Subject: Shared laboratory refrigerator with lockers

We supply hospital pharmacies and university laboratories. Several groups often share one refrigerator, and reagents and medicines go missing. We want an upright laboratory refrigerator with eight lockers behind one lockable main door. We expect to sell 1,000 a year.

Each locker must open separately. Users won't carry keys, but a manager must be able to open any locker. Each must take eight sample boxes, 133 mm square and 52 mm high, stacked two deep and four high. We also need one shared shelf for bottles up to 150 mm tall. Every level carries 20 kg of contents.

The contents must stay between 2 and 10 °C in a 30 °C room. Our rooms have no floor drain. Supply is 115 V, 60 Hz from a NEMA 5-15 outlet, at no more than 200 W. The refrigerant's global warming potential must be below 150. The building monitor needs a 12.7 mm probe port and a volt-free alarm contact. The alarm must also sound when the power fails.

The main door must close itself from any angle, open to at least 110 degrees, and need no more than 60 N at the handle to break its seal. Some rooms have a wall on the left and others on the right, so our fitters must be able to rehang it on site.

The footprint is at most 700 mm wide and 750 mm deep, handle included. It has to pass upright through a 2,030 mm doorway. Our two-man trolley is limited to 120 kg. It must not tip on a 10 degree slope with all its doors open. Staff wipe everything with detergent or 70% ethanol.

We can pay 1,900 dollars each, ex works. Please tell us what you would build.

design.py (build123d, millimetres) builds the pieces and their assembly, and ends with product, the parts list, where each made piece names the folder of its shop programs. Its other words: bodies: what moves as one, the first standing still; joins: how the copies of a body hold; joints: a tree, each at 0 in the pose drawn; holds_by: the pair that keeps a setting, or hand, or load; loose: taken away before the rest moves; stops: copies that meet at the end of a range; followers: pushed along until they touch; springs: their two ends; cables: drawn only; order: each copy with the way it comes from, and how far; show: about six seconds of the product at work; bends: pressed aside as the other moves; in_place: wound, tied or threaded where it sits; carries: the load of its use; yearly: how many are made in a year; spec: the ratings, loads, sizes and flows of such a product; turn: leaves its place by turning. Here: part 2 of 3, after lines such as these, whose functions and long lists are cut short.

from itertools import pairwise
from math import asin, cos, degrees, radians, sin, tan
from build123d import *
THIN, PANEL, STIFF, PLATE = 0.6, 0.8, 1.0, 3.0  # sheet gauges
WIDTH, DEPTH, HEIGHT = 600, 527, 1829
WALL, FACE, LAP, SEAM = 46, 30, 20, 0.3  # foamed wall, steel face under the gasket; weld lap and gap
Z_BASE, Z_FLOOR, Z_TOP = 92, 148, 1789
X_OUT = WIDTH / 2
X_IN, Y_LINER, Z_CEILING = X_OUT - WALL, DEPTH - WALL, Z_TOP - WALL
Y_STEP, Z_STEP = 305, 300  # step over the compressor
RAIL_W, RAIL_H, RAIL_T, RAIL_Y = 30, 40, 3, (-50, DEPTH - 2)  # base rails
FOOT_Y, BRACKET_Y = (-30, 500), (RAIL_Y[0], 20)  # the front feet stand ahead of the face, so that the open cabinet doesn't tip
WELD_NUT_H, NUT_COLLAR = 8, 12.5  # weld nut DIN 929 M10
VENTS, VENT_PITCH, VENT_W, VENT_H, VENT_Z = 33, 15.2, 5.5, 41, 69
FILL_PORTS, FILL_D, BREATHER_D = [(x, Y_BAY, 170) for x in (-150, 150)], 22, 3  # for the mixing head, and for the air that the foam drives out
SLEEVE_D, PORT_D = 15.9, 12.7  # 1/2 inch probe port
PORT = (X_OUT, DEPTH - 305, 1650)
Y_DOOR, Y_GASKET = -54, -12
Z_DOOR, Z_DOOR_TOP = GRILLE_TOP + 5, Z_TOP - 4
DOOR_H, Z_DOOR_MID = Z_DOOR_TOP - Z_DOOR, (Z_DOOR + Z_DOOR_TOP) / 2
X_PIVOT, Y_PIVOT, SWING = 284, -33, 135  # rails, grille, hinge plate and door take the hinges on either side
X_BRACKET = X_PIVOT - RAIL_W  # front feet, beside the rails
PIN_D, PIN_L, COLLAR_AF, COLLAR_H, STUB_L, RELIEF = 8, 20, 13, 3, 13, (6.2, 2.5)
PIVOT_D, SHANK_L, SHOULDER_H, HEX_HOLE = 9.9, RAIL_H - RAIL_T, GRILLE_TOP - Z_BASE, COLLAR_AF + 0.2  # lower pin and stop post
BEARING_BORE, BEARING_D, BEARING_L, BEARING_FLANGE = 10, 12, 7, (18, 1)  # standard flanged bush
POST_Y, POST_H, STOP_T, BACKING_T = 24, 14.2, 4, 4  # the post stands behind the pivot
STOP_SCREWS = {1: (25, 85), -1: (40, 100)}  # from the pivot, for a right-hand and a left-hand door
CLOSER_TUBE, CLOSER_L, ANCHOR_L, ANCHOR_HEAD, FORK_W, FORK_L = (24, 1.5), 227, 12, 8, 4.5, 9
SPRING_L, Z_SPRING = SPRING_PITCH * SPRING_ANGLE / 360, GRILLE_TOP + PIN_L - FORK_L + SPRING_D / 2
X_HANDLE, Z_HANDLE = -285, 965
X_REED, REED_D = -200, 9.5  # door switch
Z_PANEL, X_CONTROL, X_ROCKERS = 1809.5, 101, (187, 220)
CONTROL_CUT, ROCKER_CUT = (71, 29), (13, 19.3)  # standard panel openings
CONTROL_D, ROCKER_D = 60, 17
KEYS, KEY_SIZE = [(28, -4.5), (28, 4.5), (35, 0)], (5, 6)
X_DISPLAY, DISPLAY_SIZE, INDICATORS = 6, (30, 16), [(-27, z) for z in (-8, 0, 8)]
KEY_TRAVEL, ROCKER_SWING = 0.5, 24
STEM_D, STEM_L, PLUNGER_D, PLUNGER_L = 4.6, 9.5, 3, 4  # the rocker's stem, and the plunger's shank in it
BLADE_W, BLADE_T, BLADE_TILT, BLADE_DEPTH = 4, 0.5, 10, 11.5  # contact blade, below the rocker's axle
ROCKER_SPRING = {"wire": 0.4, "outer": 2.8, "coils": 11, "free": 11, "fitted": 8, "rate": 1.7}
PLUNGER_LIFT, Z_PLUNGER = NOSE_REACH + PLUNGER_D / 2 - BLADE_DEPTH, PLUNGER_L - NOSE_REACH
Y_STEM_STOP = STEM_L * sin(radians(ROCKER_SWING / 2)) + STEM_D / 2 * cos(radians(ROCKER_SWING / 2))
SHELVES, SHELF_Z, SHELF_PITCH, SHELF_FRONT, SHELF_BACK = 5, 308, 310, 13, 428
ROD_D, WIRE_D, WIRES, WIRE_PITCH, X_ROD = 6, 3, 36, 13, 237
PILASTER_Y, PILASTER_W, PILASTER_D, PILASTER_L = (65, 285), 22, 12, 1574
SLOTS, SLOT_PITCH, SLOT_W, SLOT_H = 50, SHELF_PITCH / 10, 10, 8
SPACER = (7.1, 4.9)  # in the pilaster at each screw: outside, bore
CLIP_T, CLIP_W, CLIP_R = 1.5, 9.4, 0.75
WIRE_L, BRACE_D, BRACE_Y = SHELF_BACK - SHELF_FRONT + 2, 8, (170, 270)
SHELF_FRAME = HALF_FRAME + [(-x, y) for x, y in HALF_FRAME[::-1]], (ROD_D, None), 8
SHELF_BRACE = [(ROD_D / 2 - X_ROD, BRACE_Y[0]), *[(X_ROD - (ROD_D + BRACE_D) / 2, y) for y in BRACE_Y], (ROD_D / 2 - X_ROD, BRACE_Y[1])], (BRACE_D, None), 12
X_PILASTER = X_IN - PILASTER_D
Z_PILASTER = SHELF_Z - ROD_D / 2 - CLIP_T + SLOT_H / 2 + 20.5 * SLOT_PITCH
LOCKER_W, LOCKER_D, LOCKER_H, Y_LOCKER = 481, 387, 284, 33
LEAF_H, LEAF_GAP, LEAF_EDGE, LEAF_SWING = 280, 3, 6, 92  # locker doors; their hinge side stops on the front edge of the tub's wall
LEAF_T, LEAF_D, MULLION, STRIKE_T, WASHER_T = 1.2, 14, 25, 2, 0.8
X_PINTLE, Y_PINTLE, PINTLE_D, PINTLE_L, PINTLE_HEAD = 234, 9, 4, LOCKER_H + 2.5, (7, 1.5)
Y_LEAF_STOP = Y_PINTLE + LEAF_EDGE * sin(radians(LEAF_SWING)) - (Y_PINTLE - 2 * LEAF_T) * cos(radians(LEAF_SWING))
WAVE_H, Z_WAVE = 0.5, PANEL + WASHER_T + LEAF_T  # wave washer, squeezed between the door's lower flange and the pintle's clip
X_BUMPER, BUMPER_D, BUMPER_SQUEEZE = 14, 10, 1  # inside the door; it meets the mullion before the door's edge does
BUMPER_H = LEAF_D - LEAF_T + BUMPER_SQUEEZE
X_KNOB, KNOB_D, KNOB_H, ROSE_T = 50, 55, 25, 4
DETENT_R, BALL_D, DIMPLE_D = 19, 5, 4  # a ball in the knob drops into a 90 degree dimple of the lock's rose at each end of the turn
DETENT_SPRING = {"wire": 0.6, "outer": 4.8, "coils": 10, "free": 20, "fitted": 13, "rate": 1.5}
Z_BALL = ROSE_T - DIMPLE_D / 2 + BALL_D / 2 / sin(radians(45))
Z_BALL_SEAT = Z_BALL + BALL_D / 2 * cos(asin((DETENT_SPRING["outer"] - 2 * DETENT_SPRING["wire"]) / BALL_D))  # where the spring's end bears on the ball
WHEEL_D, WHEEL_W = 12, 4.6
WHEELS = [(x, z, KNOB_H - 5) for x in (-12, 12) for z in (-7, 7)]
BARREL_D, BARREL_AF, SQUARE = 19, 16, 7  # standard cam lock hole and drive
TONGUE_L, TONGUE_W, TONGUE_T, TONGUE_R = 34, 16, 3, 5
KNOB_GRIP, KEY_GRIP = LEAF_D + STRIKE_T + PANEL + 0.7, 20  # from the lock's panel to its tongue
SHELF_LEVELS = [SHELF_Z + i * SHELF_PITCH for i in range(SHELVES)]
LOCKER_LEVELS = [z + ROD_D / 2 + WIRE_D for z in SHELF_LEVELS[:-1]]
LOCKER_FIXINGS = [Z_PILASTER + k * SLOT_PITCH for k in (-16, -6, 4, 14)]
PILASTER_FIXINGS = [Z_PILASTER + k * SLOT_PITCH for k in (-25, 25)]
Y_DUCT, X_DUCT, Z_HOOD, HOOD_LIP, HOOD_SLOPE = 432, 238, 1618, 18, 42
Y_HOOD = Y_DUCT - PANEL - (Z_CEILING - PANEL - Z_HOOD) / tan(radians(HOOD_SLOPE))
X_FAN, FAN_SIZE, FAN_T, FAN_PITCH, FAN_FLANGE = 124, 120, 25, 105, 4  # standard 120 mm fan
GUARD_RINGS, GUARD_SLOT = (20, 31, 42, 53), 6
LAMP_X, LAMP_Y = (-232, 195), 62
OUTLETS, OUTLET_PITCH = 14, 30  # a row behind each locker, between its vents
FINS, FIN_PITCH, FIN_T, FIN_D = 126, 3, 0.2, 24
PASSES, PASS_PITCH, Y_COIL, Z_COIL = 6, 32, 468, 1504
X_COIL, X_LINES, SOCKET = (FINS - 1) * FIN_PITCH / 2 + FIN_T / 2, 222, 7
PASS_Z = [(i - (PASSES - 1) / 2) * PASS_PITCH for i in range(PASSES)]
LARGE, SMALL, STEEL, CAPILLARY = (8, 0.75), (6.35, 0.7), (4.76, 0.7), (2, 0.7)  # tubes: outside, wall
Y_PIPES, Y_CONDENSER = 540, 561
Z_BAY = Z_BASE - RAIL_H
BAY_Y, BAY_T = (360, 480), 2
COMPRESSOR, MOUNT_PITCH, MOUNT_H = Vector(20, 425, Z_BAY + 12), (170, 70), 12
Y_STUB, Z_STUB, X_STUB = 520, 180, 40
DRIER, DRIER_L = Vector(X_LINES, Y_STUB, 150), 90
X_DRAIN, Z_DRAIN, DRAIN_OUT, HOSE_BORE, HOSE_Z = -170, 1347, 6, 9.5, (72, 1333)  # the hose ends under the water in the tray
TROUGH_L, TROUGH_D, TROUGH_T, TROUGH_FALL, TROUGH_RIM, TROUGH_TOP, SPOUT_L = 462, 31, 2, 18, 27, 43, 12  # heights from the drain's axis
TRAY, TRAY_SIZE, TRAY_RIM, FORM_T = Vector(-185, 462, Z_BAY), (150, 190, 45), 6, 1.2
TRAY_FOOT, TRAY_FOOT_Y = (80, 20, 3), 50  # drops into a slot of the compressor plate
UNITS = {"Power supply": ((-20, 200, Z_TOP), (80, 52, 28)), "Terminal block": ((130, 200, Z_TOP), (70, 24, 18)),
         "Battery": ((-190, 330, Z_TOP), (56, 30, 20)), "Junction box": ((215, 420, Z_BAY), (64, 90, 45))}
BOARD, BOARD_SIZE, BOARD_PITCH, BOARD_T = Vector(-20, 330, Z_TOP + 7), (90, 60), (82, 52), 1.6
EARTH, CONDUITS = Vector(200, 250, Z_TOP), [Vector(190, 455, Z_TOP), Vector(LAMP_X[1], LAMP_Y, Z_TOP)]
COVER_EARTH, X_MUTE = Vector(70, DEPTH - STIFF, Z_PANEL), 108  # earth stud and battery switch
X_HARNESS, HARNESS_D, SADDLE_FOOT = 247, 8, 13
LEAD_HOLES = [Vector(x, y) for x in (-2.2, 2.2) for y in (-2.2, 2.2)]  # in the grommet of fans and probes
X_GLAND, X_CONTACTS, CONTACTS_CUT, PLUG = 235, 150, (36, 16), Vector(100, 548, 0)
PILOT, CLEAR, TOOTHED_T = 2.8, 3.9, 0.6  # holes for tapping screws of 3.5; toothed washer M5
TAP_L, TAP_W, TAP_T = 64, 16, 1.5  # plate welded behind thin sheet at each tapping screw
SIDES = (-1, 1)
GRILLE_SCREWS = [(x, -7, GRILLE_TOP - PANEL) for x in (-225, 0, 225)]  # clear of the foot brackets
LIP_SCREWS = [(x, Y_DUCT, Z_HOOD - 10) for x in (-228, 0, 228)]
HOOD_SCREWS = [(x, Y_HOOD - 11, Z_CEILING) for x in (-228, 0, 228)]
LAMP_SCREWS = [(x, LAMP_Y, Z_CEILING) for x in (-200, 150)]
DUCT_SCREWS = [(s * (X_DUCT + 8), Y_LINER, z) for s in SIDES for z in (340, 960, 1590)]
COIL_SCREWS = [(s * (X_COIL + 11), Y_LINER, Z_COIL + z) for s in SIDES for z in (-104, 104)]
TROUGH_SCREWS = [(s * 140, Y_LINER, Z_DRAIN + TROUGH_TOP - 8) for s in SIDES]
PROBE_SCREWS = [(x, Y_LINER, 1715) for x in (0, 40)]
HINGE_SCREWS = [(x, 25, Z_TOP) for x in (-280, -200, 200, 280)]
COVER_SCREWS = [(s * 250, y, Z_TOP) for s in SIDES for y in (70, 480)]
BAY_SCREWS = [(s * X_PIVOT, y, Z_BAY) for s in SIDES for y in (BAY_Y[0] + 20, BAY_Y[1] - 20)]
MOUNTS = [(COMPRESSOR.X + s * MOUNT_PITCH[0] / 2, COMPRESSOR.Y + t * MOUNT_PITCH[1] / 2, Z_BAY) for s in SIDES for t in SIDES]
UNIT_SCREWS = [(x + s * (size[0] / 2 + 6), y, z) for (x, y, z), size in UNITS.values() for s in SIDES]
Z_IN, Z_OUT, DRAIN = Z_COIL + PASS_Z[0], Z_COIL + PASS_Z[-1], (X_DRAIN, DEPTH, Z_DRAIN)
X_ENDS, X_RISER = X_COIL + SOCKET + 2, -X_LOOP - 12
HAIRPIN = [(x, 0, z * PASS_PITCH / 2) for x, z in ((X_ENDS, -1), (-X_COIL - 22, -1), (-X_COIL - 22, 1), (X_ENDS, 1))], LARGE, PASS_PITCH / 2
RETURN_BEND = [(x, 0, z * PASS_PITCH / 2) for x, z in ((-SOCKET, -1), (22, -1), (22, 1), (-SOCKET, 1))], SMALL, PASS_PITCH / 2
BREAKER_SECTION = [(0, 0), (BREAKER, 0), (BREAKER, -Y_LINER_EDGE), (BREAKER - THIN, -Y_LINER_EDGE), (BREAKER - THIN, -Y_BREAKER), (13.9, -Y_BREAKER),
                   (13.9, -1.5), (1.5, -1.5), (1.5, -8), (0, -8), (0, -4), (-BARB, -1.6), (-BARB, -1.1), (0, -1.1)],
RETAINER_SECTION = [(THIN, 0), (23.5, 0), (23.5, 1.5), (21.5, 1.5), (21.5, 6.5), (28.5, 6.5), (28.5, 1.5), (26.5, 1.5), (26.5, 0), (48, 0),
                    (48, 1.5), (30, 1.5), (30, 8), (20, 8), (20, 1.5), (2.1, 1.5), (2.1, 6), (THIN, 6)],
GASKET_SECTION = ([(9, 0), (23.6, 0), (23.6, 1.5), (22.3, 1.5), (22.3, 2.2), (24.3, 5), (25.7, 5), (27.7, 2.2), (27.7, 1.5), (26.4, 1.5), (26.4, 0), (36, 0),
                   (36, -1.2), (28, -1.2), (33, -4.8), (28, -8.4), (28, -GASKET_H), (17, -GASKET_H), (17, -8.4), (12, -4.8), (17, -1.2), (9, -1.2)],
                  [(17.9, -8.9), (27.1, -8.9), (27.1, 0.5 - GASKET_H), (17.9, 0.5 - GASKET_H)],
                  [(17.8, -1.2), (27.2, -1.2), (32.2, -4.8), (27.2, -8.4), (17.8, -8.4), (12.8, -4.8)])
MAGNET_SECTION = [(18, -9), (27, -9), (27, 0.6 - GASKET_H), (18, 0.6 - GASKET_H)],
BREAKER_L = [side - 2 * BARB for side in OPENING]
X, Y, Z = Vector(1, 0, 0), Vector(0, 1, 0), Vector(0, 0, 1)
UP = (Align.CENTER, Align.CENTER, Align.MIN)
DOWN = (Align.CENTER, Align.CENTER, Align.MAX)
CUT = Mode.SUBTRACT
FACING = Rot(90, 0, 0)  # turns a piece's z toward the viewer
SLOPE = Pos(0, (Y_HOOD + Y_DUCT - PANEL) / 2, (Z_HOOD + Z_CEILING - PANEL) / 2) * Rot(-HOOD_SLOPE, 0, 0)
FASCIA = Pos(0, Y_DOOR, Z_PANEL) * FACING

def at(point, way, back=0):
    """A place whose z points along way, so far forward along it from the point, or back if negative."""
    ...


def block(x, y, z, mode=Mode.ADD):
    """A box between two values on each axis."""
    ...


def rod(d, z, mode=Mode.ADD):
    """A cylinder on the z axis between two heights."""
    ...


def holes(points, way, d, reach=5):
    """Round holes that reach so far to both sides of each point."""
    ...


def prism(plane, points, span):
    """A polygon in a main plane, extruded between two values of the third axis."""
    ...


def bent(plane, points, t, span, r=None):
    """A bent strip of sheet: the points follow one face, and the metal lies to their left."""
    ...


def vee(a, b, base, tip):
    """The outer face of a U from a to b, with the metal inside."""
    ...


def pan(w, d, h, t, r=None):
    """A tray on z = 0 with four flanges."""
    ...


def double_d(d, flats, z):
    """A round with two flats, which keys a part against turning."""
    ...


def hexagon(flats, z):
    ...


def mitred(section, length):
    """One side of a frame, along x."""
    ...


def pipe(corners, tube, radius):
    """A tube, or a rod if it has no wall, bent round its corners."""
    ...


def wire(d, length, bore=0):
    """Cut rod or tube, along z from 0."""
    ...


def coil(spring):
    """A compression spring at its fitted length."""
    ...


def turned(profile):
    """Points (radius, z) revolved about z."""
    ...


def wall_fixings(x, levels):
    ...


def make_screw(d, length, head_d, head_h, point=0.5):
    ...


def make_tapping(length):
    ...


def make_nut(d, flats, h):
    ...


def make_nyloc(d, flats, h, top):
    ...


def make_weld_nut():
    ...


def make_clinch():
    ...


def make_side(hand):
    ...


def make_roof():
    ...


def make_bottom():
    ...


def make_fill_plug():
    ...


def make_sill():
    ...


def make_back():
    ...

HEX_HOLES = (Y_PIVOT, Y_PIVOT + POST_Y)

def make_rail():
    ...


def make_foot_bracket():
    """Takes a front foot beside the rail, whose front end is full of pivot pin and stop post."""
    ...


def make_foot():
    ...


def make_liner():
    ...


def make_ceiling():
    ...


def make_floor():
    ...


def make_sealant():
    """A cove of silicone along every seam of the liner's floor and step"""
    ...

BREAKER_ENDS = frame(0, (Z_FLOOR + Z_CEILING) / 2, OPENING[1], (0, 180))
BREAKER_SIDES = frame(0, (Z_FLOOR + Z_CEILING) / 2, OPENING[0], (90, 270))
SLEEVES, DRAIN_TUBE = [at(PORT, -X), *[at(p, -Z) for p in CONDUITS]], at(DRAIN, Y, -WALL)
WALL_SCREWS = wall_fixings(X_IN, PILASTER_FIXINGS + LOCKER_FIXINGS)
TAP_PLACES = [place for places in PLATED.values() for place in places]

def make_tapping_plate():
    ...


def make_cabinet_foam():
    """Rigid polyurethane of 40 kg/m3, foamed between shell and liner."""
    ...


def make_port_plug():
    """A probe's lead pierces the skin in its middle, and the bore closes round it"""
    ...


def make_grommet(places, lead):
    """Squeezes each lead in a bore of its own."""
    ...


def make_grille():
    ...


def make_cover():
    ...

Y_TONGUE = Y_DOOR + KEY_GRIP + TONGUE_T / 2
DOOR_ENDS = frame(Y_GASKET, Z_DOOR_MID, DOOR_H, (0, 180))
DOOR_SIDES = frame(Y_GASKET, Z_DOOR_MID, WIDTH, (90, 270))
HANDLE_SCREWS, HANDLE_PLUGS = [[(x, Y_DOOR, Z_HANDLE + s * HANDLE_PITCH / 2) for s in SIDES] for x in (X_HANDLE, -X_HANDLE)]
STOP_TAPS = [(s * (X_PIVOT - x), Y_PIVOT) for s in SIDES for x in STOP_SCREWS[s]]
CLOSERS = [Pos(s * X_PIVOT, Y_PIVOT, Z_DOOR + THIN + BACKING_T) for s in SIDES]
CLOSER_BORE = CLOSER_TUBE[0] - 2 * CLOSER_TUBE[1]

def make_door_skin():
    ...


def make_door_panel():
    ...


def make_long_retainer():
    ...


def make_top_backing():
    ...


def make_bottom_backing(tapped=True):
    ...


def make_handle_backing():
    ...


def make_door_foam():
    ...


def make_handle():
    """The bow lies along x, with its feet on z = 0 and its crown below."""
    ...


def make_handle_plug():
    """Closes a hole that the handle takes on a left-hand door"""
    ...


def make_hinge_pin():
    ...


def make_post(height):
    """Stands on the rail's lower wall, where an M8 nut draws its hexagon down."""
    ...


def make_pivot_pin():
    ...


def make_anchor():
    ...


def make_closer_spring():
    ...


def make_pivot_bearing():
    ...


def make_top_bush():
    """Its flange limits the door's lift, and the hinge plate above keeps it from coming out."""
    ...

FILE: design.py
def make_stop_plate(drilled=True):
    """At full swing its slanted edge lies flat on the stop post. Turned over, with its bearing pushed in from the other face, it serves a left-hand door."""
    slant, tail, front, hub = radians(SWING - 120), -STOP_SCREWS[-1][1] - 12, Y_DOOR - Y_PIVOT, 12
    edge = [(((POST_Y - COLLAR_AF) / 2 - y * sin(slant)) / cos(slant), y) for y in (front, 0)]
    with BuildPart() as p:
        with BuildSketch():
            Polygon((tail, front), *edge, (0, hub), (tail, hub), align=None)
            Circle(hub)
            Circle(BEARING_D / 2 - (0 if drilled else 0.5), mode=CUT)
        extrude(amount=STOP_T)
        if drilled:
            with Locations(*[at(*sink) for sink in stop_sinks()]):
                CounterSinkHole(2.25, 4.5, counter_sink_angle=90)
    return p.part


def stop_sinks():
    """Each hand has its two screws, sunk in the face that then lies below."""
    return [((-x, 0, STOP_T * (s < 0)), -Z * s) for s in SIDES for x in STOP_SCREWS[s]]


def make_hinge_plate():
    with BuildPart() as p:
        block((2 - X_OUT, X_OUT - 2), (Y_DOOR + 2, 45), (Z_TOP, Z_TOP + PLATE))
        fillet(p.edges().filter_by(Axis.Z), 3)
        holes(HINGE_SCREWS, Z, 5.5)
        holes([(s * X_PIVOT, Y_PIVOT, Z_TOP) for s in SIDES], Z, PIN_D + 0.2)
        holes([(X_REED, Y_PIVOT, Z_TOP)], Z, REED_D)
        block((-TONGUE_W / 2 - 2, TONGUE_L), (Y_TONGUE - 2.5, Y_TONGUE + 2.5), (Z_TOP, Z_TOP + PLATE), CUT)
    return p.part


# ---------------------------------------------------------------- locks

def make_tongue():
    with BuildPart() as p:
        with BuildSketch():
            with Locations((TONGUE_L / 2 - TONGUE_W / 4, 0)):
                RectangleRounded(TONGUE_L + TONGUE_W / 2, TONGUE_W, TONGUE_R)
            RectangleRounded(SQUARE, SQUARE, 1, mode=CUT)
        extrude(amount=-TONGUE_T)
    return p.part


def spindle(grip):
    """A lock's shaft, with the square and the M4 hole that take the tongue."""
    with BuildPart() as p:
        rod(9.8, (-grip, 5))
        with BuildSketch(Plane.XY.offset(-grip)):
            RectangleRounded(SQUARE - 0.1, SQUARE - 0.1, 1)
        extrude(amount=0.1 - TONGUE_T)
        rod(4, (-grip - TONGUE_T, 8 - grip), CUT)
    return p.part


def make_lock_body():
    with BuildPart() as p:
        rod(KNOB_D, (0, ROSE_T))
        add(double_d(BARREL_D, BARREL_AF, (0.2 - KNOB_GRIP, 0)))
        rod(10, (-KNOB_GRIP, ROSE_T), CUT)
        with Locations((0, DETENT_R, ROSE_T), (-DETENT_R, 0, ROSE_T)):
            Cone(0, DIMPLE_D / 2, DIMPLE_D / 2, align=DOWN, mode=CUT)
    return p.part


def make_lock_knob():
    r = KNOB_D / 2
    with BuildPart() as p:
        add(turned([(0, ROSE_T + 0.2), (r, ROSE_T + 0.2), (r - 3, KNOB_H - 1.5), (r - 4.5, KNOB_H), (r - 6, KNOB_H), (r - 6, KNOB_H - 0.6),
                    (5.5, KNOB_H - 0.6), (5.5, KNOB_H), (0, KNOB_H)]))
        with PolarLocations(r - 1, 24), Locations(Pos(0, 0, 14) * Rot(0, -9, 0)):  # grip flutes
            Box(2, 2, 24, mode=CUT)
        with Locations(*[Pos(w) * FACING for w in WHEELS]):
            Cylinder(WHEEL_D / 2 + 0.1, WHEEL_W + 0.2, mode=CUT)
        block((-0.8, 0.8), (-3.5, 3.5), (KNOB_H - 10, KNOB_H), CUT)  # master key's slot
        add(spindle(KNOB_GRIP))
        holes([(0, DETENT_R, 0)], Z, BALL_D + 0.1, Z_BALL_SEAT + DETENT_SPRING["fitted"])
    return p.part


def make_detent_ball():
    with BuildPart() as p:
        Sphere(BALL_D / 2)
    return p.part


def make_digit_wheel():
    with BuildPart() as p:
        Cylinder(WHEEL_D / 2, WHEEL_W)
        with PolarLocations(WHEEL_D / 2, 10, 18):
            Box(0.8, 0.6, WHEEL_W, mode=CUT)
    return p.part


def make_key_lock():
    with BuildPart() as p:
        with BuildSketch():
            SlotOverall(29, 18)
        extrude(amount=3)
        fillet(p.faces().sort_by(Axis.Z)[-1].edges(), 1.5)
        add(double_d(16, 14, (0.2 - KEY_GRIP, 0)))
        rod(10, (-KEY_GRIP, 3), CUT)
    return p.part


def make_key_plug():
    with BuildPart() as p:
        add(spindle(KEY_GRIP))
        with BuildSketch(Plane.XY.offset(3.1)):
            SlotOverall(20, 10)
        extrude(amount=1.9)
        block((-0.8, 0.8), (-3.5, 3.5), (-8, 5), CUT)
    return p.part


# ---------------------------------------------------------------- shelves and lockers

def make_pilaster():
    with BuildPart() as p:
        add(bent(Plane.XZ, vee(-PILASTER_W / 2, PILASTER_W / 2, 0, PILASTER_D), STIFF, (-PILASTER_L / 2, PILASTER_L / 2)))
        with GridLocations(0, SLOT_PITCH, 1, SLOTS):
            Box(SLOT_W, SLOT_H, 5, mode=CUT)
        holes([(0, z - Z_PILASTER, 0) for z in PILASTER_FIXINGS + LOCKER_FIXINGS], Z, SPACER[0])
    return p.part


def make_clip():
    """Hook, ledge and brace; x = 0 is the pilaster's face and z = 0 the ledge."""
    hook, foot = STIFF + CLIP_R + CLIP_T, -CLIP_T * sin(radians(45))
    return bent(Plane.XZ, [(hook, -6.2), (hook, 0), (-13 + foot, 0), (foot, -13)], CLIP_T, (-CLIP_W / 2, CLIP_W / 2), CLIP_R)


def locker_vents(plane, count):
    with BuildPart() as p:
        with BuildSketch(plane):
            with GridLocations(OUTLET_PITCH, LOCKER_H - 100, count, 2):
                SlotOverall(VENT_H, VENT_W, rotation=90)
        extrude(amount=5, both=True)
    return p.part


def make_locker_tub():
    x = LOCKER_W / 2
    with BuildPart() as p:
        add(bent(Plane.XZ, vee(-x, x, 0, LOCKER_H - PANEL), PANEL, (Y_LEAF_STOP, LOCKER_D)))
        block((2 * PANEL - x, x - 2 * PANEL), (0, LOCKER_D), (0, PANEL))
        for s in SIDES:
            add(locker_vents(Plane.YZ.shift_origin((0, 140, LOCKER_H / 2)).offset(s * x), 5), mode=CUT)
        holes([(s * x, y - Y_LOCKER, LOCKER_FIXINGS[0] - LOCKER_LEVELS[0]) for s in SIDES for y in PILASTER_Y], X, SPACER[1])
        holes([(s * X_PINTLE, Y_PINTLE, 0) for s in SIDES], Z, PINTLE_D + 0.3)
    return p.part


def make_locker_lid():
    x = LOCKER_W / 2 - PANEL
    with BuildPart() as p:
        add(bent(Plane.YZ, [(LOCKER_D - 14, PANEL), (LOCKER_D, PANEL), (LOCKER_D, LOCKER_H), (0, LOCKER_H)], PANEL, (2 * PANEL - x, x - 2 * PANEL)))
        add(bent(Plane.XZ, vee(-x, x, LOCKER_H, LOCKER_H - 14), PANEL, (LAP, LOCKER_D - 8)))
        for s in SIDES:
            add(locker_vents(Plane.XZ.shift_origin((s * x / 2, 0, LOCKER_H / 2)).offset(-LOCKER_D), 5), mode=CUT)
        holes([(s * X_PINTLE, Y_PINTLE, LOCKER_H) for s in SIDES], Z, PINTLE_D + 0.3)
    return p.part


def make_divider():
    """Two stand back to back; their front flanges carry the mullion, behind which the tongues catch."""
    y, z = LEAF_D + STRIKE_T, LOCKER_H / 2 - PANEL
    with BuildPart() as p:
        add(bent(Plane.XY, [(0, LOCKER_D - 2 * PANEL), (0, y), (MULLION, y)], PANEL, (2 * PANEL - z, z - 2 * PANEL)))
        add(bent(Plane.XZ, [(14, z), (0, z), (0, -z), (14, -z)], PANEL, (LAP, LOCKER_D - LAP)))
    return p.part


def make_mullion():
    return make_slab(2 * MULLION, LEAF_H, (-STRIKE_T, 0))


def make_locker_door():
    """Built about its lock, with the hinge toward +x."""
    left, right = LEAF_GAP / 2 - X_KNOB, X_PINTLE + LEAF_EDGE - X_KNOB
    with BuildPart() as p:
        with Locations(Pos((left + right) / 2, 0) * Rot(180, 0, 0)):
            add(pan(right - left, LEAF_H, LEAF_D, LEAF_T))
        add(double_d(BARREL_D + 0.2, BARREL_AF + 0.2, (-5, 5)), mode=CUT)
        holes([(X_PINTLE - X_KNOB, 0, -Y_PINTLE)], Y, PINTLE_D + 0.3, LEAF_H)
    return p.part


def make_pintle():
    with BuildPart() as p:
        rod(PINTLE_D, (-PINTLE_L, 0))
        rod(PINTLE_HEAD[0], (0, PINTLE_HEAD[1]))
    return p.part


# ---------------------------------------------------------------- air path

def make_duct():
    x, foot = X_DUCT, X_IN - 1.5
    with BuildPart() as p:
        add(bent(Plane.XY, [(-foot, Y_LINER - THIN), (-x, Y_LINER - THIN), (-x, Y_DUCT), (x, Y_DUCT), (x, Y_LINER - THIN), (foot, Y_LINER - THIN)],
                 THIN, (Z_STEP + 5, Z_HOOD - 1)))
        with BuildSketch(Plane.XZ.offset(-Y_DUCT)):  # all outlets lie below the trough
            with Locations(*[(0, z + 50) for z in LOCKER_LEVELS]), GridLocations(OUTLET_PITCH, 0, OUTLETS, 1):
                SlotOverall(VENT_H, VENT_W, rotation=90)
        extrude(amount=-THIN, mode=CUT)
        holes(DUCT_SCREWS, Y, CLEAR)
        holes(LIP_SCREWS, Y, PILOT)
    return p.part


def make_baffle():
    """Shuts the duct round the coil, so that all air passes the fins, and takes the screws of the hood's lip"""
    x, y, z = X_DUCT - 1.5, Y_DUCT + THIN, Z_OUT + 12
    with BuildPart() as p:
        add(bent(Plane.YZ, [(y, Z_HOOD - 2), (y, z), (Y_LINER - 2, z)], TAP_T, (-x, x)))
        block((-X_COIL - 2, X_COIL + 2), (Y_COIL - FIN_D / 2 - 0.5, Y_LINER), (z, Z_HOOD), CUT)
        holes(LIP_SCREWS, Y, PILOT)
    return p.part


FANS = [SLOPE * Pos(s * X_FAN, 0) for s in SIDES]
FAN_SCREWS = [fan * Pos(s * FAN_PITCH / 2, t * FAN_PITCH / 2) for s in SIDES for fan in FANS for t in SIDES]
BLOW = (SLOPE * Pos(Z)).position - SLOPE.position


def make_hood():
    y, z, x = Y_DUCT - PANEL, Z_CEILING - PANEL, X_DUCT - 2 * PANEL
    low, high = [(y + 4 / sin(radians(HOOD_SLOPE)) - (h - Z_HOOD) / tan(radians(HOOD_SLOPE)), h) for h in (Z_HOOD - 0.5, Z_CEILING - 0.5)]
    cheek = [low, (Y_LINER - 0.5, low[1]), (Y_LINER - 0.5, high[1]), high]  # from the duct's top to the ceiling
    with BuildPart() as p:
        add(bent(Plane.YZ, [(Y_HOOD - LAP, z), (Y_HOOD, z), (y, Z_HOOD), (y, Z_HOOD - HOOD_LIP)], PANEL, (-x, x)))
        with Locations(SLOPE):
            add(bent(Plane.XZ, vee(-X_DUCT, X_DUCT, 0, 4), PANEL, (-85, 85)))
        for s in SIDES:
            add(prism(Plane.YZ, cheek, (s * X_DUCT, s * (X_DUCT - PANEL))))
        with BuildSketch(*[Plane(fan) for fan in FANS]):  # fan guards
            for r in GUARD_RINGS[::-1]:
                Circle(r + GUARD_SLOT / 2)
                Circle(r - GUARD_SLOT / 2, mode=CUT)
            for a in (45, 135):
                Rectangle(FAN_SIZE, 4, rotation=a, mode=CUT)
            with GridLocations(FAN_PITCH, FAN_PITCH, 2, 2):
                Circle(2.25)
        extrude(amount=PANEL, mode=CUT)
        holes(HOOD_SCREWS, Z, CLEAR)
        holes(LIP_SCREWS, Y, CLEAR, 2)
    return p.part


def make_ledge():
    """Bears the back of the top shelf, which no locker holds down, and keeps it from sliding out"""
    y, z = SHELF_BACK - 9, SHELF_LEVELS[-1] - ROD_D / 2
    return bent(Plane.YZ, [(Y_DUCT, z - 15), (Y_DUCT, z), (y, z), (y, z + 5)], STIFF, (-75, 75))


def make_fan():
    with BuildPart() as p:
        with BuildSketch():
            RectangleRounded(FAN_SIZE, FAN_SIZE, 6)
            Circle(FAN_SIZE / 2 - 2.5, mode=CUT)
            with GridLocations(FAN_PITCH, FAN_PITCH, 2, 2):
                Circle(2.15, mode=CUT)
        extrude(amount=FAN_T)
        with BuildSketch(Plane.XY.offset(FAN_FLANGE)):  # open corners
            Rectangle(FAN_SIZE, FAN_SIZE)
            Circle(FAN_SIZE / 2 + 1, mode=CUT)
        extrude(amount=FAN_T - 2 * FAN_FLANGE, mode=CUT)
        with Locations((0, 0, FAN_T)), PolarLocations(0, 2):
            Box(FAN_SIZE - 2, 5, 3, align=DOWN)
        rod(40, (FAN_T - 3, FAN_T))
        rod(8, (6, FAN_T))
    return p.part


def make_fan_rotor():
    with BuildPart() as p:
        rod(40, (3, FAN_T - 3.3))
        with PolarLocations(36, 7), Locations(Pos(0, 0, 12) * Rot(35, 0, 0)):
            Box(38, 24, 1.2)
        rod(8.1, (5.8, FAN_T), CUT)
    return p.part


def make_lamp():
    with BuildPart() as p:
        block(LAMP_X, (-11, 11), (-9, 0))
        fillet(p.edges().filter_by(Axis.X).group_by(Axis.Z)[0], 4)
        with Locations((LAMP_X[1], 0)):
            Cylinder(15, 10, align=DOWN)
        holes([(x, 0, 0) for x, _, _ in LAMP_SCREWS], Z, CLEAR, 10)
        holes([(x, 0, -10) for x, _, _ in LAMP_SCREWS], Z, 8, 6)
    return p.part


def make_probe(d, length):
    """A probe or its bottle, on a tab for one screw."""
    with BuildPart() as p:
        block((-d / 2, d / 2), (-25, 6), (0, 2))
        with Locations(Pos(0, -10, d / 2 + 0.5) * FACING):
            Cylinder(d / 2, length, align=UP)
        rod(CLEAR, (0, 2), CUT)
    return p.part


# ---------------------------------------------------------------- refrigerant circuit

def make_fin_pack():
    """Drawn collars space the fins and grip the tubes; a flange along their front edge keeps the air between them."""
    length = PASSES * PASS_PITCH
    with BuildPart() as p:
        Box(length, FIN_D, 2 * X_COIL, align=UP)
        with Locations(*[(0, FIN_T, FIN_T + i * FIN_PITCH) for i in range(FINS - 1)]):
            Box(length, FIN_D, FIN_PITCH - FIN_T, align=UP, mode=CUT)
        with Locations(*[(z, 0) for z in PASS_Z]):
            Cylinder(LARGE[0] / 2 + FIN_T, 2 * X_COIL, align=UP)
            Cylinder(LARGE[0] / 2, 2 * X_COIL, align=UP, mode=CUT)
    return p.part


def make_coil_bracket():
    y, z = Y_LINER - Y_COIL, COIL_SCREWS[1][2] - Z_COIL
    with BuildPart() as p:
        add(bent(Plane.XY, [(18, y), (0, y), (0, -FIN_D / 2)], STIFF, (-z - 8, z + 8)))
        holes([(0, 0, h) for h in PASS_Z], X, LARGE[0])
        holes([(11, y, s * z) for s in SIDES], Y, CLEAR)
    return p.part


def make_condenser_bracket():
    h = Y_CONDENSER - STEEL[0] / 2 - DEPTH - BAY_T
    with BuildPart() as p:
        add(bent(Plane.XY, [(-41, h), (-11, h), (-11, 0), (9, 0)], BAY_T, (-10, 10)))
        holes([(0, 0, 0)], Y, CLEAR)
    return p.part


def make_bay_plate():
    with BuildPart() as p:
        add(bent(Plane.YZ, vee(*BAY_Y, Z_BAY, Z_BAY - 14), BAY_T, (1 - X_OUT, X_OUT - 1)))
        holes(BAY_SCREWS, Z, 5.5)
        holes(MOUNTS, Z, 6.4)
        holes(UNIT_SCREWS[6:], Z, PILOT)
        with BuildSketch(Plane.XY.offset(Z_BAY)), Locations((TRAY.X, TRAY.Y - TRAY_FOOT_Y)):
            SlotOverall(TRAY_FOOT[0] + 1, TRAY_FOOT[1] + 1)
        extrude(amount=-BAY_T, mode=CUT)
    return p.part


def make_compressor():
    reach, z = Y_STUB - COMPRESSOR.Y, Z_STUB - COMPRESSOR.Z
    with BuildPart() as p:
        with BuildSketch(Plane.XY.offset(2)):
            SlotOverall(160, 130)
        extrude(amount=165)
        fillet(p.edges().filter_by(Plane.XY), 35)
        with BuildSketch():
            RectangleRounded(MOUNT_PITCH[0] + 26, MOUNT_PITCH[1] + 26, 13)
            with GridLocations(*MOUNT_PITCH, 2, 2):
                Circle(8, mode=CUT)
        extrude(amount=3)
        block((70, 120), (-22, 22), (50, 115))  # start relay and overload protector
        with Locations(*[at((x, reach, z), Y) for x in (-X_STUB, 0, X_STUB)]):  # discharge, sealed charging stub, suction
            Cylinder(SMALL[0] / 2, 45, align=DOWN)
        holes([(s * X_STUB, reach, z) for s in SIDES], Y, STEEL[0] + 0.1, 40)
    return p.part


def make_mount():
    return turned([(2.7, -MOUNT_H), (13, -MOUNT_H), (13, 0), (8, 0), (8, 3), (10, 3), (8, 6), (2.7, 6)])


def make_drier():
    a, b, end = STEEL[0] / 2 + 0.05, CAPILLARY[0] / 2 + 0.05, -DRIER_L
    return turned([(a, 0), (a + 0.8, 0), (a + 0.8, -8), (8, -16), (8, end + 16), (b + 0.8, end + 7), (b + 0.8, end), (b, end),
                   (b, end + 7), (7, end + 17), (7, -17), (a, -8)])


def trough_tub(inside):
    """The trough's outside or its hollow, from the liner's face and the drain's height."""
    x, inset = TROUGH_L / 2, TROUGH_T * inside
    low, back = inset - TROUGH_T - HOSE_BORE / 2, -TROUGH_T if inside else 5
    floor = [(-x, low + TROUGH_FALL), (X_DRAIN - 7, low), (X_DRAIN + 7, low), (x, low + TROUGH_FALL)]
    with BuildPart() as p:
        with BuildSketch(Plane.XY.offset(TROUGH_RIM)), Locations((0, back)):
            RectangleRounded(TROUGH_L - 2 * inset, TROUGH_D + back - inset, 4 - inset, align=(Align.CENTER, Align.MAX))
        extrude(amount=-TROUGH_TOP, taper=1)
        add(prism(Plane.XZ, [*floor, (x, TROUGH_TOP), (-x, TROUGH_TOP)], (-TROUGH_D, 0)), mode=Mode.INTERSECT)
        if inside:
            fillet([e for e in p.edges() if e.bounding_box().max.Z < TROUGH_RIM - 1], 1)
    return p.part


def make_trough():
    """Its floor falls to the foot of the spout, which is sealed into the drain tube."""
    x, spout = TROUGH_L / 2, at((X_DRAIN, 0, 0), Y)
    with BuildPart() as p:
        add(trough_tub(inside=False))
        add(trough_tub(inside=True), mode=CUT)
        add(prism(Plane.YZ, [(0, TROUGH_RIM), (0, TROUGH_TOP), (0.3 - TROUGH_T, TROUGH_TOP), (-TROUGH_T, TROUGH_RIM)], (-x, x)))
        with Locations(spout):
            Cone(PORT_D / 2 - 0.05, PORT_D / 2 - 0.2, SPOUT_L, align=UP)
        with Locations(spout * Pos(0, 0, -4)):
            Cone(HOSE_BORE / 2 - 0.05, HOSE_BORE / 2 + 0.15, SPOUT_L + 4, align=UP, mode=CUT)
        holes([(u, 0, z - Z_DRAIN) for u, _, z in TROUGH_SCREWS], Y, CLEAR)
    return p.part


def make_elbow():
    """Pushed over the end of the drain tube, which can be rodded with it off; its lower socket takes the hose."""
    y, z = Y_PIPES - DEPTH, HOSE_Z[1] - Z_DRAIN
    with BuildPart() as p:
        with Locations(at((0, 0, 0), Y)):
            Cylinder(SLEEVE_D / 2 + 1.6, y + 8, align=UP)
        with Locations((0, y)):
            Cylinder(PORT_D / 2 + 1.5, 12 - z, align=DOWN)
        holes([(0, 0, 0)], Y, SLEEVE_D - 0.7, DRAIN_OUT)
        holes([(0, 0, 0)], Y, PORT_D, y + 5.5)
        holes([(0, y, z)], Z, HOSE_BORE, -z)
        holes([(0, y, z - 6)], Z, PORT_D - 0.6, 6)
    return p.part


def make_tray():
    """Built as it is formed, with its rim on z = 0 and its floor above."""
    w, d, h = TRAY_SIZE
    with BuildPart() as p:
        Box(w, d, FORM_T, align=UP)
        for inset, mode in ((0, Mode.ADD), (FORM_T, CUT)):
            with BuildPart(mode=mode) as tub:
                with BuildSketch():
                    RectangleRounded(w - 2 * (TRAY_RIM + inset), d - 2 * (TRAY_RIM + inset), 12 - inset)
                extrude(amount=h - inset, taper=4)
                fillet(tub.faces().sort_by(Axis.Z)[-1].edges(), 5 - inset)
                with BuildSketch(Plane.XY.offset(h - inset)), Locations((0, TRAY_FOOT_Y)):
                    SlotOverall(TRAY_FOOT[0] - 2 * inset, TRAY_FOOT[1] - 2 * inset)
                extrude(amount=TRAY_FOOT[2], taper=10)
    return p.part


# ---------------------------------------------------------------- electrics

def panel_body(opening, depth):
    """The body of a unit that snaps into a panel, with a barb on two sides."""
    x, y = opening[0] / 2 - 0.1, opening[1] / 2 - 0.1
    with BuildPart() as p:
        Box(2 * x, 2 * y, depth, align=DOWN)
        add(prism(Plane.XZ, [(-x - 0.7, -STIFF - 0.05), (x + 0.7, -STIFF - 0.05), (x, -7), (-x, -7)], (-y / 2, y / 2)))
    return p.part


def make_controller():
    with BuildPart() as p:
        with BuildSketch():
            RectangleRounded(79, 34, 1.5)
        extrude(amount=3)
        add(panel_body(CONTROL_CUT, CONTROL_D))
        with Locations((X_DISPLAY, 0, 3)):
            Box(*DISPLAY_SIZE, 0.3, align=DOWN, mode=CUT)
        holes([(x, z, 3) for x, z in INDICATORS], Z, 4, 0.5)
        with Locations(*[(x, z, 3) for x, z in KEYS]):
            Box(KEY_SIZE[0] + 0.2, KEY_SIZE[1] + 0.2, 2 + KEY_TRAVEL, align=DOWN, mode=CUT)
    return p.part


def make_slab(w, d, z):
    with BuildPart() as p:
        block((-w / 2, w / 2), (-d / 2, d / 2), z)
    return p.part


def make_switch():
    with BuildPart() as p:
        Box(15, 21, 2, align=UP)
        add(panel_body(ROCKER_CUT, ROCKER_D))
        block((-5.1, 5.1), (-8.5, 8.5), (-6, 2), CUT)
        block((-3, 3), (-Y_STEM_STOP, Y_STEM_STOP), (2 - ROCKER_D, 0), CUT)  # its end walls stop the rocker's stem
        block((-3, 3), (-1, 1), (-ROCKER_D, -BLADE_DEPTH - BLADE_T / 2))  # the blade's seat
        add(make_contact_blade(), mode=CUT)
        holes([(0, 0, 0)], X, 2.1, 6)
    return p.part


def make_rocker():
    with BuildPart() as p:
        add(prism(Plane.YZ, [(-7.5, -2), (7.5, -2), (7, 4), (0, 3), (-7, 4)], (-5, 5)))
        Cylinder(1, 11.8, rotation=(0, 90, 0))
        rod(STEM_D, (-STEM_L, 0))
        rod(PLUNGER_D + 0.1, (-STEM_L, Z_PLUNGER + ROCKER_SPRING["fitted"]), CUT)
    return p.part

def make_plunger():
    with BuildPart() as p:
        rod(PLUNGER_D, (-PLUNGER_L, 0))
        with Locations((0, 0, -PLUNGER_L)):
            Sphere(PLUNGER_D / 2)
    return p.part


def make_contact_blade():
    y = Y_STEM_STOP - 0.2
    z = -BLADE_DEPTH - y * tan(radians(BLADE_TILT))
    return bent(Plane.YZ, [(y, z), (0, -BLADE_DEPTH), (-y, z)], BLADE_T, (-BLADE_W / 2, BLADE_W / 2))


def make_door_switch():
    """A reed switch with a barb below the hinge plate and a flange above it."""
    r = REED_D / 2 - 0.1
    return turned([(0, -0.8), (r, -0.8), (r + 0.5, -0.2), (r + 0.5, -0.05), (r, -0.05), (r, PLATE), (r + 2, PLATE), (r + 2, PLATE + 1), (r, PLATE + 1), (r, 19), (0, 19)])


def make_unit(name):
    """An enclosed unit with two screw ears."""
    w, d, h = UNITS[name][1]
    with BuildPart() as p:
        Box(w, d, h, align=UP)
        Box(w + 24, 12, 2, align=UP)
        holes([(s * (w / 2 + 6), 0, 0) for s in SIDES], Z, CLEAR)
    return p.part


def make_board():
    with BuildPart() as p:
        with BuildSketch():
            Rectangle(*BOARD_SIZE)
            with GridLocations(*BOARD_PITCH, 2, 2):
                Circle(1.6, mode=CUT)
        extrude(amount=BOARD_T)
    return p.part


def make_contacts():
    with BuildPart() as p:
        Box(44, 24, 25, align=UP)
        add(panel_body(CONTACTS_CUT, 10))
        holes([(x, 0, 25) for x in (-10, 0, 10)], Z, 4, 8)
    return p.part


def make_saddle(d, height):
    """Spans a cable or hose whose middle lies so high off the wall; one foot takes the screw."""
    with BuildPart() as p:
        for r, mode in ((d / 2 + 1.5, Mode.ADD), (d / 2, CUT)):
            block((-r, r), (0, height), (-5, 5), mode)
            with Locations((0, height)):
                Cylinder(r, 10, mode=mode)
        block((-d, d), (-d, 0), (-5, 5), CUT)
        block((d / 2, SADDLE_FOOT + 5), (0, 1.5), (-5, 5))
        holes([(SADDLE_FOOT, 0, 0)], Y, CLEAR)
    return p.part


def make_gland():
    with BuildPart() as p:
        add(turned([(4, -8), (8, -8), (8, 3.5), (7.6, 5.5), (10.6, 5.5), (10.6, 19), (7.6, 25), (4, 25)]))
        add(make_nut(16, 19, 3.5))
    return p.part


def make_plug():
    with BuildPart() as p:  # NEMA 5-15P
        block((0, 45), (-15, 15), (0, 30))
        fillet(p.edges().filter_by(Axis.X), 8)
        for s in SIDES:
            block((-16, 0), (s * 5.6, s * 7.1), (7, 13.35))
        with Locations(at((0, 0, 22), -X)):
            Cylinder(2.4, 20, align=UP)
    return p.part


# ---------------------------------------------------------------- places

PIVOT = Pos(X_PIVOT, Y_PIVOT)
FEET = [Pos(s * x, y) for s in SIDES for x, y in zip((X_BRACKET, X_PIVOT), FOOT_Y)]
LOCKERS = [Pos(0, Y_LOCKER, z) for z in LOCKER_LEVELS]
LOCKS = [box * Pos(s * X_KNOB, 0, PANEL + WASHER_T + LEAF_H / 2) * FACING * Rot(0, 0, 90 - 90 * s) for box in LOCKERS for s in SIDES]
TONGUES = [*[lock * Pos(0, 0, -KNOB_GRIP) * Rot(0, 0, 180) for lock in LOCKS], FASCIA * Pos(0, 0, -KEY_GRIP) * Rot(0, 0, -90)]
PINTLES = [box * Pos(s * X_PINTLE, Y_PINTLE) for box in LOCKERS for s in SIDES]
DIALS = [lock * Pos(w) * FACING for lock in LOCKS for w in WHEELS]
ROCKERS = [*[FASCIA * Pos(x, 0) for x in X_ROCKERS], Pos(X_MUTE, DEPTH, Z_PANEL) * Rot(-90, 0, 0)]
STEMS = [r * Rot(-ROCKER_SWING / 2, 0, 0) for r in ROCKERS]
PLUNGERS = [stem * Pos(0, 0, Z_PLUNGER) for stem in STEMS]
BALLS, BALL_SEATS = [[lock * Pos(0, DETENT_R, z) for lock in LOCKS] for z in (Z_BALL, Z_BALL_SEAT)]
COIL = Pos(0, Y_COIL, Z_COIL)
EARTHS = [at(EARTH, Z), at(COVER_EARTH, -Y)]
TURNS = {-1: 180, 1: 0}


def copies(piece, places):
    return [place * piece for place in places]


def screws(piece, points, way, grip):
    return [at(p, way, grip) * piece for p in points]


if __name__ == "__main__":
    short, long, m5, m4 = make_tapping(9.5), make_tapping(19), make_screw(5, 10, 9.5, 3.7), make_screw(4, 8, 8, 3.1)
    tongue, m5_washer, spacer = make_tongue(), wire(10, TOOTHED_T, 5.3), wire(SPACER[0], PILASTER_D, SPACER[1])
    countersunk = turned([(0, -10), (2, -10), (2, -2.48), (4.48, 0), (0, 0)])
    cap_screw = turned([(0, -10), (2.5, -10), (2.5, 0), (4.25, 0), (4.25, 5), (0, 5)]) - hexagon(4, (2.5, 5))
    assembly = Compound(children=[
        Pos() * make_side(-1),  # Left side-1
        Pos() * make_side(1),  # Right side-1
        Pos() * make_roof(),  # Roof-1
        Pos() * make_bottom(),  # Bottom-1
        Pos() * make_sill(),  # Sill-1
        Pos() * make_back(),  # Back-1
        *copies(make_rail(), [Pos(s * X_PIVOT, 0, Z_BASE - RAIL_H / 2) for s in SIDES]),  # Base rail
        *copies(make_foot_bracket(), [Pos(s * X_BRACKET, 0, Z_BASE - RAIL_H / 2) for s in SIDES]),  # Foot bracket
        PIVOT * Pos(0, POST_Y, Z_BASE) * make_post(POST_H),  # Stop post-1
        *copies(make_weld_nut(), [p * Pos(0, 0, Z_BAY) * Rot(180, 0, 0) for p in FEET]),  # Weld nut
        *screws(wire(7, 9, 5), BAY_SCREWS, Z, 0),  # Rivet nut
        *copies(make_foot(), FEET),  # Foot
        *copies(make_nut(10, 16, 8.4), [p * Pos(0, 0, Z_BAY - WELD_NUT_H) * Rot(180, 0, 0) for p in FEET]),  # Foot nut
        Pos() * make_liner(),  # Liner-1
        Pos() * make_ceiling(),  # Liner ceiling-1
        Pos() * make_floor(),  # Liner floor-1
        Pos() * make_sealant(),  # Seam sealant-1
        *copies(make_tapping_plate(), TAP_PLACES),  # Tapping plate
        *copies(mitred(BREAKER_SECTION, BREAKER_L[0]), BREAKER_ENDS),  # Short breaker
        *copies(mitred(BREAKER_SECTION, BREAKER_L[1]), BREAKER_SIDES),  # Long breaker
        *copies(wire(SLEEVE_D, WALL, PORT_D), SLEEVES),  # Wall sleeve
        Pos() * make_cabinet_foam(),  # Cabinet foam-1
        *screws(make_fill_plug(), FILL_PORTS, Y, 0),  # Fill plug
        at(PORT, X) * make_port_plug(),  # Port plug-1
        Pos(CONDUITS[0]) * make_grommet(LEAD_HOLES, 3),  # Fan grommet-1
        Pos(CONDUITS[1]) * make_grommet([(0, 0)], 4),  # Lamp grommet-1
        Pos() * make_grille(),  # Grille-1
        *screws(short, GRILLE_SCREWS, Z, PANEL),  # Grille screw
        Pos() * make_cover(),  # Top cover-1
        *screws(wire(7.1, HEIGHT - Z_TOP, 4), COVER_SCREWS, Z, -STIFF),  # Cover standoff
        *screws(m4, COVER_SCREWS, Z, HEIGHT - Z_TOP),  # Cover screw
        Pos() * make_hinge_plate(),  # Hinge plate-1
        *screws(make_clinch(), HINGE_SCREWS, -Z, STIFF),  # Hinge clinch nut
        *screws(m5, HINGE_SCREWS, Z, PLATE),  # Hinge screw
        PIVOT * Pos(0, 0, Z_TOP) * Rot(180, 0, 0) * make_hinge_pin(),  # Hinge pin-1
        PIVOT * Pos(0, 0, Z_BASE) * make_pivot_pin(),  # Pivot pin-1
        *copies(make_nyloc(8, 13, 6.8, 9.2), [PIVOT * Pos(0, 0, Z_TOP + PLATE), *[Pos(X_PIVOT, y, Z_BAY) * Rot(180, 0, 0) for y in HEX_HOLES]]),  # Pin nut
        PIVOT * Pos(0, 0, Z_SPRING) * make_closer_spring(),  # Closer spring-1
        Pos() * make_door_skin(),  # Door skin-1
        Pos(0, Y_GASKET - 1.5, Z_DOOR_MID) * FACING * make_door_panel(),  # Door panel-1
        Pos(0, 0, Z_DOOR_TOP - THIN) * make_top_backing(),  # Top backing-1
        Pos(0, 0, Z_DOOR + THIN) * make_bottom_backing(),  # Bottom backing-1
        *copies(wire(CLOSER_TUBE[0], CLOSER_L, CLOSER_BORE), CLOSERS),  # Closer tube
        *copies(make_anchor(), [p * Pos(0, 0, CLOSER_L) * Rot(180, 0, 0) for p in CLOSERS]),  # Spring anchor
        *copies(make_handle_backing(), [Pos(x, Y_DOOR + THIN, Z_HANDLE) * FACING for x in (X_HANDLE, -X_HANDLE)]),  # Handle backing
        *copies(mitred(RETAINER_SECTION, WIDTH), DOOR_ENDS),  # Short retainer
        *copies(make_long_retainer(), DOOR_SIDES),  # Long retainer
        Pos() * make_door_foam(),  # Door foam-1
        *copies(mitred(GASKET_SECTION, WIDTH), DOOR_ENDS),  # Short gasket
        *copies(mitred(GASKET_SECTION, DOOR_H), DOOR_SIDES),  # Long gasket
        *copies(mitred(MAGNET_SECTION, WIDTH), DOOR_ENDS),  # Short magnet
        *copies(mitred(MAGNET_SECTION, DOOR_H), DOOR_SIDES),  # Long magnet
        Plane((X_HANDLE, Y_DOOR, Z_HANDLE), Z, Y).location * make_handle(),  # Handle-1
        *screws(cap_screw, HANDLE_SCREWS, Y, THIN + PLATE),  # Handle screw
        *screws(make_handle_plug(), HANDLE_PLUGS, -Y, 0),  # Handle plug
        PIVOT * Pos(0, 0, Z_DOOR - STOP_T) * make_stop_plate(),  # Stop plate-1
        *screws(countersunk, [(*tap, Z_DOOR) for tap in STOP_TAPS[2:]], -Z, STOP_T),  # Stop screw
        PIVOT * Pos(0, 0, Z_BASE + SHOULDER_H) * make_pivot_bearing(),  # Pivot bearing-1
        *copies(make_top_bush(), [Pos(s * X_PIVOT, Y_PIVOT, Z_DOOR_TOP) for s in SIDES]),  # Top bush
        Pos(X_REED, Y_PIVOT, Z_DOOR_TOP - 3) * wire(10, 3),  # Switch magnet-1
        Pos(X_REED, Y_PIVOT, Z_TOP) * make_door_switch(),  # Door switch-1
        FASCIA * make_key_lock(),  # Door lock-1
        FASCIA * make_key_plug(),  # Key plug-1
        FASCIA * Pos(0, 0, -STIFF - 3) * make_nut(16, 20, 3),  # Door lock nut-1
        *copies(make_pilaster(), [Plane((s * X_PILASTER, y, Z_PILASTER), s * Y, s * X).location for s in SIDES for y in PILASTER_Y]),  # Pilaster
        *[at(p, -X * p[0] / X_IN) * spacer for p in WALL_SCREWS],  # Pilaster spacer
        *[at(p, -X * p[0] / X_PILASTER) * long for p in wall_fixings(X_PILASTER, PILASTER_FIXINGS)],  # Pilaster screw
        *copies(make_clip(), [Pos(s * X_PILASTER, y, z - ROD_D / 2) * Rot(0, 0, TURNS[s]) for z in SHELF_LEVELS for s in SIDES for y in PILASTER_Y]),  # Shelf clip
        *copies(pipe(*SHELF_FRAME), [Pos(0, 0, z) for z in SHELF_LEVELS]),  # Shelf frame
        *copies(pipe(*SHELF_BRACE), [Pos(0, 0, z + (ROD_D - BRACE_D) / 2) for z in SHELF_LEVELS]),  # Shelf brace
        *copies(wire(WIRE_D, WIRE_L), [at((g.position.X, SHELF_BACK, z + (ROD_D + WIRE_D) / 2), -Y) for z in SHELF_LEVELS for g in GridLocations(WIRE_PITCH, 0, WIRES, 1)]),  # Shelf wire
        *copies(make_locker_tub(), LOCKERS),  # Locker tub
        *copies(make_locker_lid(), LOCKERS),  # Locker lid
        *copies(make_divider(), [box * Pos(0, 0, LOCKER_H / 2) * Rot(0, TURNS[s], 0) for box in LOCKERS for s in SIDES]),  # Locker divider
        *copies(make_mullion(), [box * Pos(0, LEAF_D, LOCKER_H / 2) * FACING for box in LOCKERS]),  # Locker mullion
        *[at(p, -X * p[0] / (LOCKER_W / 2), PANEL) * long for z in LOCKER_FIXINGS for p in wall_fixings(LOCKER_W / 2, [z])],  # Locker screw
        *copies(make_locker_door(), LOCKS),  # Locker door
        *copies(make_pintle(), [p * Rot(180, 0, 0) for p in PINTLES]),  # Pintle
        *copies(wire(9, WASHER_T, 4.3), [p * Pos(0, 0, PANEL) for p in PINTLES]),  # Pintle washer
        *copies(wire(9, WAVE_H, 4.3), [p * Pos(0, 0, Z_WAVE) for p in PINTLES]),  # Wave washer
        *copies(wire(9, 1.2, PINTLE_D), [p * Pos(0, 0, Z_WAVE + WAVE_H) for p in PINTLES]),  # Pintle clip
        *copies(wire(BUMPER_D, BUMPER_H), [lock * Pos(X_BUMPER - X_KNOB, 0, -LEAF_T - BUMPER_H) for lock in LOCKS]),  # Locker bumper
        *copies(make_lock_body(), LOCKS),  # Lock body
        *copies(make_lock_knob(), LOCKS),  # Lock knob
        *copies(make_detent_ball(), BALLS),  # Detent ball
        *copies(coil(DETENT_SPRING), BALL_SEATS),  # Detent spring
        *copies(make_digit_wheel(), DIALS),  # Digit wheel
        *copies(make_nut(BARREL_D, 22, 3), [lock * Pos(0, 0, -LEAF_T - 3) for lock in LOCKS]),  # Lock nut
        *copies(tongue, TONGUES),  # Tongue
        *copies(wire(12, 1, 4.3), [p * Pos(0, 0, -TONGUE_T - 1) for p in TONGUES]),  # Tongue washer
        *copies(make_screw(4, 10, 8, 3.1), [p * Pos(0, 0, -TONGUE_T - 1) * Rot(180, 0, 0) for p in TONGUES]),  # Tongue screw
        Pos() * make_duct(),  # Air duct-1
        Pos() * make_baffle(),  # Coil baffle-1
        Pos() * make_ledge(),  # Shelf ledge-1
        *screws(short, DUCT_SCREWS, -Y, THIN),  # Duct screw
        Pos() * make_hood(),  # Fan hood-1
        *screws(short, HOOD_SCREWS, -Z, PANEL),  # Hood screw
        *screws(short, LIP_SCREWS, -Y, PANEL),  # Lip screw
        *copies(make_fan(), [fan * Pos(0, 0, PANEL) for fan in FANS]),  # Fan
        *copies(make_fan_rotor(), [fan * Pos(0, 0, PANEL) for fan in FANS]),  # Fan rotor
        *copies(make_screw(4, 12, 8, 3.1), [p * Rot(180, 0, 0) for p in FAN_SCREWS]),  # Fan screw
        *copies(make_nyloc(4, 7, 3.2, 5), [p * Pos(0, 0, PANEL + FAN_FLANGE) for p in FAN_SCREWS]),  # Fan nut
        Pos(0, LAMP_Y, Z_CEILING) * make_lamp(),  # Lamp-1
        *screws(short, LAMP_SCREWS, -Z, 4),  # Lamp screw
        Pos(PROBE_SCREWS[0]) * FACING * make_probe(30, 65),  # Bottle probe-1
        Pos(PROBE_SCREWS[1]) * FACING * make_probe(8, 30),  # Air probe-1
        *screws(short, PROBE_SCREWS, -Y, 2),  # Probe screw
        COIL * Pos(-X_COIL, 0) * Rot(0, 90, 0) * make_fin_pack(),  # Evaporator fins-1
        *copies(make_coil_bracket(), [COIL * Pos(s * X_COIL, 0) * Rot(0, TURNS[s], 0) for s in SIDES]),  # Coil bracket
        *copies(pipe(*HAIRPIN), [COIL * Pos(0, 0, z + PASS_PITCH / 2) for z in PASS_Z[::2]]),  # Hairpin
        *copies(pipe(*RETURN_BEND), [COIL * Pos(X_ENDS, 0, z + PASS_PITCH / 2) for z in PASS_Z[1:-1:2]]),  # Return bend
        *screws(short, COIL_SCREWS, -Y, STIFF),  # Coil screw
        at((X_ENDS - SOCKET, Y_COIL, Z_IN), X) * wire(LARGE[0] - 2 * LARGE[1] - 0.1, SOCKET + 2, CAPILLARY[0] + 0.1),  # Reducer-1
        *screws(wire(11, SOCKET, LARGE[0]), [(X_ENDS, Y_COIL, z) for z in (Z_IN, Z_OUT)], -X, 0),  # Press ring
